We keep hearing the same complaint from labs and bioprocess skid builders: there's no room in front of the pump or manifold for the hose to bend. I want a small fitting that screws into a 1/4-28 UNF-2B port and takes soft hose of 3/16 inch bore and 1/16 inch wall, 60 Shore A and up. The hose should leave parallel to the port's face, staying within 16 mm of it. The fitting has to turn in with the nearest obstacle 20 mm from the port's axis. Port mouths have a 90 degree countersink, 6.6 to 7.2 mm across. Tapped depth varies by pump maker but is never under 6.5 mm.

It carries water, detergent or 70% ethanol at 4 to 55 °C, and 7 bar at room temperature with the hose clamped. Soft hose should hold half a bar without a clamp. At 1 litre a minute of water I don't want to lose more than 0.1 bar. It should flush clean, and people like to see whether there's liquid inside. Sets get gamma sterilised, or autoclaved empty at 121 °C. No animal-derived ingredients. People tighten these with fingers or a 5/16 inch or 8 mm open spanner, and push the hose on by hand, so 50 N at most. They'll also drag the hose off with the fitting still screwed in, at about 50 N, and it mustn't break.

We'd make 200,000 a year. It's a cheap item, often binned with its tubing, so cost matters a lot. We're an ordinary fluid-fittings firm: turning and milling, a moulding shop with a toolroom, an assembly bench, and outside suppliers for seals, extrusions, metal parts, welding and sterilising.

## Design

## What the port and the hose demand

The thread, countersink and hose are given. The strength needed follows from four load cases:

- **Pressure.** 7 bar on a 7.2 mm sealing circle pushes the elbow out with 0.7 × 40.7 mm² = 28 N.
- **Hose dragged off.** 50 N acts along the hose, to one side of the port, so it bends the neck and the threaded stud.
- **Knock on the barb's tip.** I allow 25 N sideways.
- **Hose pushed on.** Up to 50 N, with a thumb behind the corner.

I take PVDF's yield as 50 MPa at room temperature and work to 0.6 of it, 30 MPa. I declare more than the brief asks: 8.6 bar for the body at 21 °C, a range of -13 to 66 °C, and a 60 N pull-off. Those are targets, to be tested; the sums here use the brief's figures. The 60 N already misses: the stud's 20 MPa, estimated below, becomes 24, and the preload makes it 31 against 30. It can't be promised to users until the stud is stronger.

## Turning the flow within 16 mm

| Choice | Option | Outcome |
|---|---|---|
| Layout | Straight barb, hose bent | A 3.9 mm hex and a 12.4 mm barb already make 16.3 mm, before any bend |
| | Swivelling elbow | Can be aimed, but adds a second piece, a seal and a crevice |
| | **Rigid elbow** | One piece and a plain passage |
| Port seal | Stud on the port's floor | Depth varies, so one stud length cannot suit |
| | Hex face on the port's face | A 7.85 mm hex round a 7.2 mm countersink leaves 0.3 mm of land at the flats |
| | O-ring | Another piece, and another material in the fluid |
| | **Taper on the countersink's rim** | No added piece; depth does not matter |
| Material | Polycarbonate | Clear and stronger, but a thread under constant stress can crack in alcohol and detergent |
| | Acetal | Opaque, and degraded by gamma |
| | Medical polypropylene | Cheap, translucent, stands the fluids; but it creeps, and is just too weak for the hose being dragged off |
| | **PVDF** | Nearer the strength the drag-off needs, milky, suits the fluids, bar strong alkali; the resin is dear for a throwaway |

The hose axis crosses the port axis 9.0 mm out from the hex's seating face. Of that, 5.1 mm is neck. The hose swells to about 9.0 mm outside on the barb's root, a radius of 4.5 mm, so its end passes the hex with 0.6 mm to spare.

The barb's tip is 16.7 mm from the port's axis and sweeps just under 17 mm as the elbow turns. The hose therefore goes on last.

## Sealing at the mouth of the port

The taper under the hex has an included angle of 100° and runs from 6.35 to 7.7 mm. Being blunter than the 90° countersink, it touches only the rim, and it covers every rim from 6.6 to 7.2 mm. When tight, the hex is still 0.2 to 0.4 mm off the face.

The last 20° of turn advances the elbow 0.05 mm (0.907 mm pitch × 20/360) and beds the rim into the plastic. That is an estimate: polypropylene would give 0.08 mm, and I scale by yield, 0.08 × 32/50. At 150 N·mm and a friction of 0.2, preload is 150 / 1.7 mm = 88 N. The 1.7 mm adds the lead (0.14), thread friction (0.67) and taper friction (0.90). That is three times the pressure thrust.

The stud is 5.3 mm long with a 0.6 mm lead-in chamfer, so about four turns engage. Its weakest section, a 5.24 mm thread root round a 3.27 mm bore, has 13.2 mm². Preload puts 6.7 MPa of tension there, before the twist.

## Holding a soft hose

- **Nose:** 4.6 mm, so it enters the 4.76 mm bore freely.
- **Crest:** 6.4 mm, 1.34 times the hose's bore. That is a strong stretch, chosen for grip and sealing without a clamp; stiff hose needs warming first.
- **Back of the crest:** a square 0.5 mm step that bites when the hose is pulled.
- **Shank:** 5.4 mm across and 4.8 mm long, where the hose shrinks back and a narrow clamp sits.
- **Flare:** 5.4 to 6.3 mm over 3.2 mm. With 25 N at the tip, a plain shank would see about 23 MPa at the collar; the flare brings that to 14. The barb's highest stress moves to the flare's start: 25 × 9.2 / 13.5 mm³ = 17 MPa.
- **Collar:** 7 mm, which stops the hose after 12.4 mm.

## The passage

The bore is 3.1 mm at the corner. At 1 l/min water moves at 2.2 m/s, a velocity head of 0.024 bar; about two heads are lost, so 0.05 bar. A 2.5 mm bore would lose about 0.115 bar and fail. The bore cannot grow much either: with draft it reaches 3.4 mm at the tip, leaving 0.6 mm of wall in the nose.

Ball-ended bores give a smooth outer turn; the inner edge stays sharp. Outside, a 3.4 mm radius rounds the heel. It keeps that wall to 1.85 mm, where a sharp mitre would make 2.8 mm, and is kinder to the thumb.

## One moulding, with no unscrewing

At 200,000 a year, machining two legs and two bores per piece costs far more than a mould spread over the run.

| Piece | Count | Material | Process |
|---|---|---|---|
| Elbow | 1 | PVDF, natural | Injection moulding: two halves and two straight slides |

What this asks of the shape:

- **Parting.** The halves part in the plane of both axes and form the thread, so no unscrewing core is needed. The seam crosses the taper, where mismatch and flash may be 0.02 mm at most.
- **Hex.** Two opposite corners point along the parting, one of them cut off for the gate, so the slanted flats release freely. It is 7.85 mm across flats, for both spanners.
- **Bores.** One core pin on each slide, with 0.5° of draft, meeting at the mitre.
- **Barb.** An unsplit sleeve on the barb's slide forms nose, cone and crest, so no seam crosses the hose seal. The crest is held to ±0.08 mm at Ra 0.4.
- **Gate.** It sits on a 1.8 mm wide flat that cuts off the hex's outer corner, where a low scar clears the spanner and every seal.

The hex wall is 2.3 mm at the flats and 2.9 mm at the corners, the thickest in the part, so it sets the cooling time and may sink. The cavity is cut for PVDF's own shrinkage, and the melt is kept below the heat at which it gives off hydrogen fluoride.

## Bought parts and fitting

Besides bags and the hose clip described at the end, only resin is bought, in a PVDF grade that stands gamma and is free of animal derivatives. The clip shares the elbow's bag, so it too must be free of them and stand gamma and 121 °C. Nothing is assembled: mould, degate, gauge, bag with a clip. The user screws the elbow in, slips any clamp over the hose, pushes the hose home, closes the clamp, fastens the hose in its clip on the pump or skid and tests for leaks.

## Check against the brief

| Target | Verdict |
|---|---|
| Port and spanners | Met: 1/4-28 UNF-2A stud, 5.2 mm deep at most, of 6.5; hex 7.85 mm, for jaws of 7.94 and 8 mm |
| Hose within 16 mm of the face | Met: 13.9 mm |
| Turns inside 20 mm | Met: 17 mm |
| 7 bar, clamped | Body: about 2.4 MPa in the nose even if it took the full pressure alone. Joints to be tested |
| 0.5 bar, soft hose, no clamp | To be tested; I would rate it at 1 bar |
| Loss under 0.1 bar | About 0.05 bar by estimate; to be tested |
| 4 to 55 °C, fluids, sterilising | Resin suits, bar strong alkali; to be tested, above all in alkaline detergent. Preload creeps away, so retighten after the first warm run |
| Flushes clean | Elbow's passage: plain, to be tested. Port: missed. The stud stops at least 1.3 mm short of the floor, leaving a poorly swept pocket of 30 µl or more, and liquid sits in the thread. Question to the buyer: is that pocket acceptable if the port is rinsed with the elbow out between fluids? A stud sealing on the floor is no way round it: without the taper's support, its thread root would see the full 40 MPa when the hose is dragged off, against 30 allowed |
| Liquid visible | Milky, not clear; to be tested |
| No animal-derived ingredients | Elbow: met by the resin grade. Clip: to be confirmed by its supplier |
| Hose on with 50 N | About 40 N estimated for 60 Shore A; to be tested. Missed for stiff hose pushed on cold: 80 Shore A is some 2.6 times as stiff, so the 23 N before the collar becomes 60 N. Question to the buyer: may it be warmed? If not, crest and flare must shrink |
| Hose dragged off at 50 N | Not shown at room temperature: roughly 20 MPa, or 27 with the preload, against 30, but without the twist or the thread's notch. Missed at 55 °C, where PVDF has lost a quarter or more of its yield and about 22 MPa is allowed at most. Changes below; then to be tested |
| Cheap | Not costed; the PVDF and the clip both make it dearer. Resin, mould, cycle and clip have to be priced before release |

The drag-off case is the weakest. The neck sees 50 × 5.1 / 21.8 mm³ = 12 MPa, and more at its R0.5 blend into the hex. The thread's root alone would see 50 × 9.6 / 12 mm³ = 40 MPa, above my 30 MPa limit. The wedged taper takes part of that, leaving roughly 20 MPa by estimate; the preload's 6.7 MPa makes it 27. Polypropylene yields at 32 MPa and so allows only 0.6 × 32 = 19 MPa, which the pull alone exceeds. That is why the elbow is PVDF, though it costs more. Before release the taper's share has to be worked out, notch and twist included, and the stud needs a stronger resin; a shorter hex cuts the lever, but not by enough alone. The instructions also say: hold the hex, or snip the hose. The PVDF has to be tested warm, after gamma, in alkaline detergent, which can crack it under stress, and for leaks where its stiffer taper meets the rim.

Four more points stay open. A steady hose pull of about 16 N starts to open the taper, and less does under pressure. A 25 N knock at the tip, along the port's axis, puts 25 × 16.7 / 21.8 mm³ = 19 MPa in the neck, inside the limit before the notch at its blend, but up to 25 × 16.7 / 12 mm³ = 35 MPa in the thread's root, over it; a shorter hex doesn't cut this lever, so the stronger resin must cover this case; parallel to the port's face, about 7 N at the tip is enough to unscrew the elbow. So the barb is no lever, and a snagged hose could let ethanol spray from a line at 7 bar. Each elbow therefore has a bought clip in its bag, for hose 5/16 inch across the outside, which the user fixes to the pump or skid beside the elbow to take such tugs; its hold is to be tested, and it adds to the price. As it sits on the user's equipment, the model leaves it out. The thread's start decides where the barb points, and backing off to aim it opens the seal. If it stops facing an obstacle 20 mm away, only 3.3 mm is left at the tip and no hose goes on. Question to the buyer: is every direction free? If not, the elbow must swivel. A rough rim can leak, and PTFE tape is no cure: it packs the thread, not the rim, and gamma breaks it down. The buyer has to confirm a rim of Ra 0.4.

design.py (build123d, millimetres) builds the pieces and their assembly, and ends with product, the parts list, where each made piece names the folder of its shop programs. Its other words: bodies: what moves as one, the first standing still; order: each copy with the way it comes from, and how far; stands: false if it is held, hung or bolted down; mounted: what a wall, door or bench holds; part_of: the larger machine; yearly: how many are made in a year; spec: the ratings, loads, sizes and flows of such a product; tolerances: datums, sizes and fits that matter, by piece.

FILE: design.py
from math import radians, sqrt, tan

from build123d import *


# Corner: the axes of the two legs cross at the origin
BODY_D = 6.2
HEEL_R = 3.4  # ball that rounds off the mitre
NECK_R = 0.5  # blend between neck and hex

# Threaded leg, along +Y
NECK_L = 5.1
HEX_AF, HEX_L = 7.85, 3.9  # takes a 5/16 inch or 8 mm open spanner
THREAD_D, PITCH = 6.35, 25.4 / 28  # 1/4-28 UNF-2A, right hand; moulded, and drawn plain at its major diameter
STUD_L, STUD_CHAMFER = 5.3, 0.6
GATE_X = 4.0  # flat on the hex's outer corner, which keeps the gate's scar clear of the spanner
SEAT_Y = NECK_L + HEX_L
END_Y = SEAT_Y + STUD_L

# Taper seal under the hex: it wedges on the rim of the port's 90 degree countersink, 6.6 to 7.2 across,
# Ra 0.4; mismatch and flash at the parting 0.02 at most, which the rim irons out as the elbow turns.
SEAL_D, SEAL_ANGLE = 7.7, 100  # included angle
SEAL_L = (SEAL_D - THREAD_D) / 2 / tan(radians(SEAL_ANGLE / 2))
SEAL_SQUEEZE = 0.05  # estimated for PVDF, along the axis, at 150 N mm and about 87 N of preload

# Barbed leg, along -X, for hose of 3/16 inch bore
REACH = 16.7
NOSE_D, NOSE_L, NOSE_R = 4.6, 0.9, 0.4
CREST_D, CREST_LAND, BARB_L = 6.4, 0.25, 4.4
SHANK_D, SHANK_L = 5.4, 4.8
FLARE_D, FLARE_L = 6.3, 3.2
COLLAR_D, COLLAR_T = 7.0, 0.5
STOP_R, COLLAR_R = 0.1, 0.3  # in front of the collar and behind it
HOSE_L = BARB_L + SHANK_L + FLARE_L
TIP_X = -REACH
CREST_X = TIP_X + BARB_L
COLLAR_X = TIP_X + HOSE_L
ROOT_X = COLLAR_X + COLLAR_T

# Passage
BORE_D = 3.1  # at the corner, where it is narrowest
BORE_DRAFT = 0.5

MITRE = Plane(origin=(0, 0, 0), z_dir=(-1, -1, 0))


def bore(length):
    """One leg's passage along -X: a slight taper with a ball end, cut off at the mitre."""
    r = BORE_D / 2
    with BuildPart() as passage:
        with BuildSketch():
            with BuildLine():
                Polyline((r, 0), (-length, 0), (-length, r + length * tan(radians(BORE_DRAFT))), (0, r))
                RadiusArc((0, r), (r, 0), r)  # smooth outer turn
            make_face()
        revolve(axis=Axis.X)
        split(bisect_by=MITRE)
    return passage.part


def make_elbow():
    r = BODY_D / 2
    heel = (sqrt(HEEL_R**2 - r**2), r)
    with BuildPart() as elbow:
        # Neck and mitred corner with its rounded heel, cut back to the collar
        with BuildSketch():
            with BuildLine():
                Polyline((HEEL_R, 0), (-NECK_L, 0), (-NECK_L, r), heel)
                RadiusArc(heel, (HEEL_R, 0), HEEL_R)
            make_face()
        revolve(axis=Axis.X)
        split(bisect_by=MITRE)
        mirror(about=MITRE)
        split(bisect_by=Plane.YZ.offset(ROOT_X))

        # Nose, barb, shank, flare and collar
        with BuildSketch() as barb:
            Polygon(
                (ROOT_X, 0), (ROOT_X, COLLAR_D / 2), (COLLAR_X, COLLAR_D / 2), (COLLAR_X, FLARE_D / 2),
                (COLLAR_X - FLARE_L, SHANK_D / 2), (CREST_X, SHANK_D / 2),
                (CREST_X, CREST_D / 2), (CREST_X - CREST_LAND, CREST_D / 2),
                (TIP_X + NOSE_L, NOSE_D / 2), (TIP_X, NOSE_D / 2), (TIP_X, 0),
                align=None,
            )
            fillet(barb.vertices().sort_by_distance((TIP_X, NOSE_D / 2, 0))[0], NOSE_R)
            fillet(barb.vertices().sort_by_distance((COLLAR_X, FLARE_D / 2, 0))[0], STOP_R)
        revolve(axis=Axis.X)
        behind_collar = elbow.edges().filter_by(GeomType.CIRCLE).filter_by_position(Axis.X, ROOT_X - COLLAR_T / 2, ROOT_X + COLLAR_T / 2)
        fillet(behind_collar.group_by(SortBy.RADIUS)[0], COLLAR_R)  # backs the collar against the hose

        # Hex, taper seal and threaded stud
        with BuildSketch(Plane.XZ.offset(-NECK_L)):
            RegularPolygon(HEX_AF / 2, 6, major_radius=False)
        extrude(amount=-HEX_L)
        split(bisect_by=Plane.YZ.offset(GATE_X), keep=Keep.BOTTOM)
        fillet(elbow.edges().filter_by(GeomType.CIRCLE).filter_by_position(Axis.Y, NECK_L, SEAT_Y), NECK_R)
        with BuildSketch():
            Polygon((0, SEAT_Y), (SEAL_D / 2, SEAT_Y), (THREAD_D / 2, SEAT_Y + SEAL_L), (THREAD_D / 2, END_Y), (0, END_Y), align=None)
        revolve(axis=Axis.Y)
        chamfer(elbow.edges().group_by(Axis.Y)[-1], STUD_CHAMFER)

        # The two bores meet on the mitre
        add(bore(REACH), mode=Mode.SUBTRACT)
        add(bore(END_Y).mirror(MITRE), mode=Mode.SUBTRACT)
    return elbow.part


AXIS_Z = HEX_AF / 2

if __name__ == "__main__":
    assembly = Compound(children=[
        Location((0, 0, AXIS_Z)) * make_elbow(),  # Elbow-1
    ])

THREAD = {"male": True, "d": THREAD_D, "pitch": PITCH, "from": [0, END_Y, 0], "to": [0, SEAT_Y + SEAL_L, 0]}
RUN_IN = round(360 * (STUD_L - STUD_CHAMFER - SEAL_L) / PITCH)  # degrees from the first thread to tight
SEATING = round(360 * SEAL_SQUEEZE / PITCH)  # degrees from the seal's first touch to tight
ON_HEX = [0, NECK_L + HEX_L / 2, HEX_AF]
ON_HEEL = [BODY_D / 2, 0, AXIS_Z]
ON_CREST = [CREST_X, 0, AXIS_Z + CREST_D / 2]
RATED_BAR = 8.6  # the body's, at 21 C; the user clamps 60 Shore A hose above 1 bar, and hard polyurethane above 5.5
SERVICE_C = [-13, 66]
PULL_OFF = 60  # N

product = {
    "name": "Elbow adapter, 1/4-28 UNF to 3/16 inch hose barb",
    "yearly": 200000,
    "pieces": {"Elbow": {"folder": "elbow", "material": "PVDF", "finish": "clear", "threads": [THREAD]}},  # natural PVDF is milky and translucent
    "bodies": {"elbow": ["Elbow-1"]},
    "order": [{"put": ["Elbow-1"]}],
    "stands": False,
    "mounted": ["Elbow-1"],  # by its thread, in the user's port
    "part_of": "laboratory fluid line",
    "tolerances": {"Elbow": {
        "datums": [[-GATE_X, SEAT_Y, 0], [THREAD_D / 2, SEAT_Y + STUD_L / 2, 0]],
        "features": [{"at": [CREST_X - CREST_LAND / 2, 0, 0], "d": CREST_D, "size": [-0.08, 0.08], "ra": 0.4}],
    }},
    "spec": {
        "size": [REACH + GATE_X, END_Y + COLLAR_D / 2, HEX_AF],  # over the hex, which stands 0.9 beyond the heel
        "grams": 1.25,
        "mates": [["Elbow-1", "1/4-28 UNF"]],  # a short UNF stud that seals in the port's mouth, not on the floor of a flat-bottom port
        "wetted": ["Elbow-1"],
        "meets": ["water", "ethanol"],
        "range_c": SERVICE_C,
        "bar": RATED_BAR,
        "celsius": SERVICE_C,
        "loads": [{"in": "Elbow-1", "bar": RATED_BAR}, {"on": "Elbow-1", "newtons": PULL_OFF, "way": [-1, 0, 0], "at": ON_CREST}],
        "flows": [{"of": "water", "bar": RATED_BAR, "in": [0, END_Y - 0.5, AXIS_Z], "out": [TIP_X + 0.5, 0, AXIS_Z], "bore": 3.0}],
        # Port and hose are the user's. The hose is what moves; its force is given where the other hand holds the elbow
        "acts": [
            {"act": "lift", "mate": "bench", "from": 0, "to": 30, "grip": "Elbow-1", "at": ON_HEX,
             "by": ["weight"], "curve": [[0, 0.012], [30, 0.012]], "source": "worked"},
            {"act": "fitting nut", "mate": "tapped manifold", "from": 0, "to": RUN_IN, "grip": "Elbow-1", "at": ON_HEX,  # there is no nut: the whole elbow turns
             "by": ["thread friction", "taper seal wedging in the port's mouth"],
             "curve": [[0, 5], [RUN_IN - SEATING, 20], [RUN_IN, 150]], "source": "torques and seating angle estimated"},
            {"act": "hose on barb", "mate": "hose 3/16 inch bore", "from": 0, "to": HOSE_L, "grip": "Elbow-1", "at": ON_HEEL,
             "by": ["hose stretched over the crest", "hose friction on shank and flare", "collar"],
             "curve": [[0, 0], [NOSE_L, 0], [BARB_L, 9], [BARB_L + SHANK_L, 15], [HOSE_L - STOP_R, 23], [HOSE_L, 40]],
             "source": "worked for a 1/16 inch wall of 60 Shore A and friction 0.5; the last push on the collar estimated"},
            {"act": "hose off barb", "mate": "hose 3/16 inch bore", "from": HOSE_L, "to": 0, "grip": "Elbow-1", "at": ON_HEX,
             "by": ["crest biting into the hose", "hose friction on shank and flare"],
             "curve": [[HOSE_L, 0], [HOSE_L - 1, PULL_OFF], [BARB_L + 1, 35], [BARB_L, 3], [0, 0]], "source": "estimated"},
            {"act": "unscrew", "mate": "tapped manifold", "from": RUN_IN, "to": 0, "grip": "Elbow-1", "at": ON_HEX,
             "by": ["taper seal wedging in the port's mouth", "thread friction"],
             "curve": [[RUN_IN, 120], [RUN_IN - SEATING, 20], [0, 5]], "source": "breakaway worked with friction 0.2, running torque estimated"},
        ],
    },
}
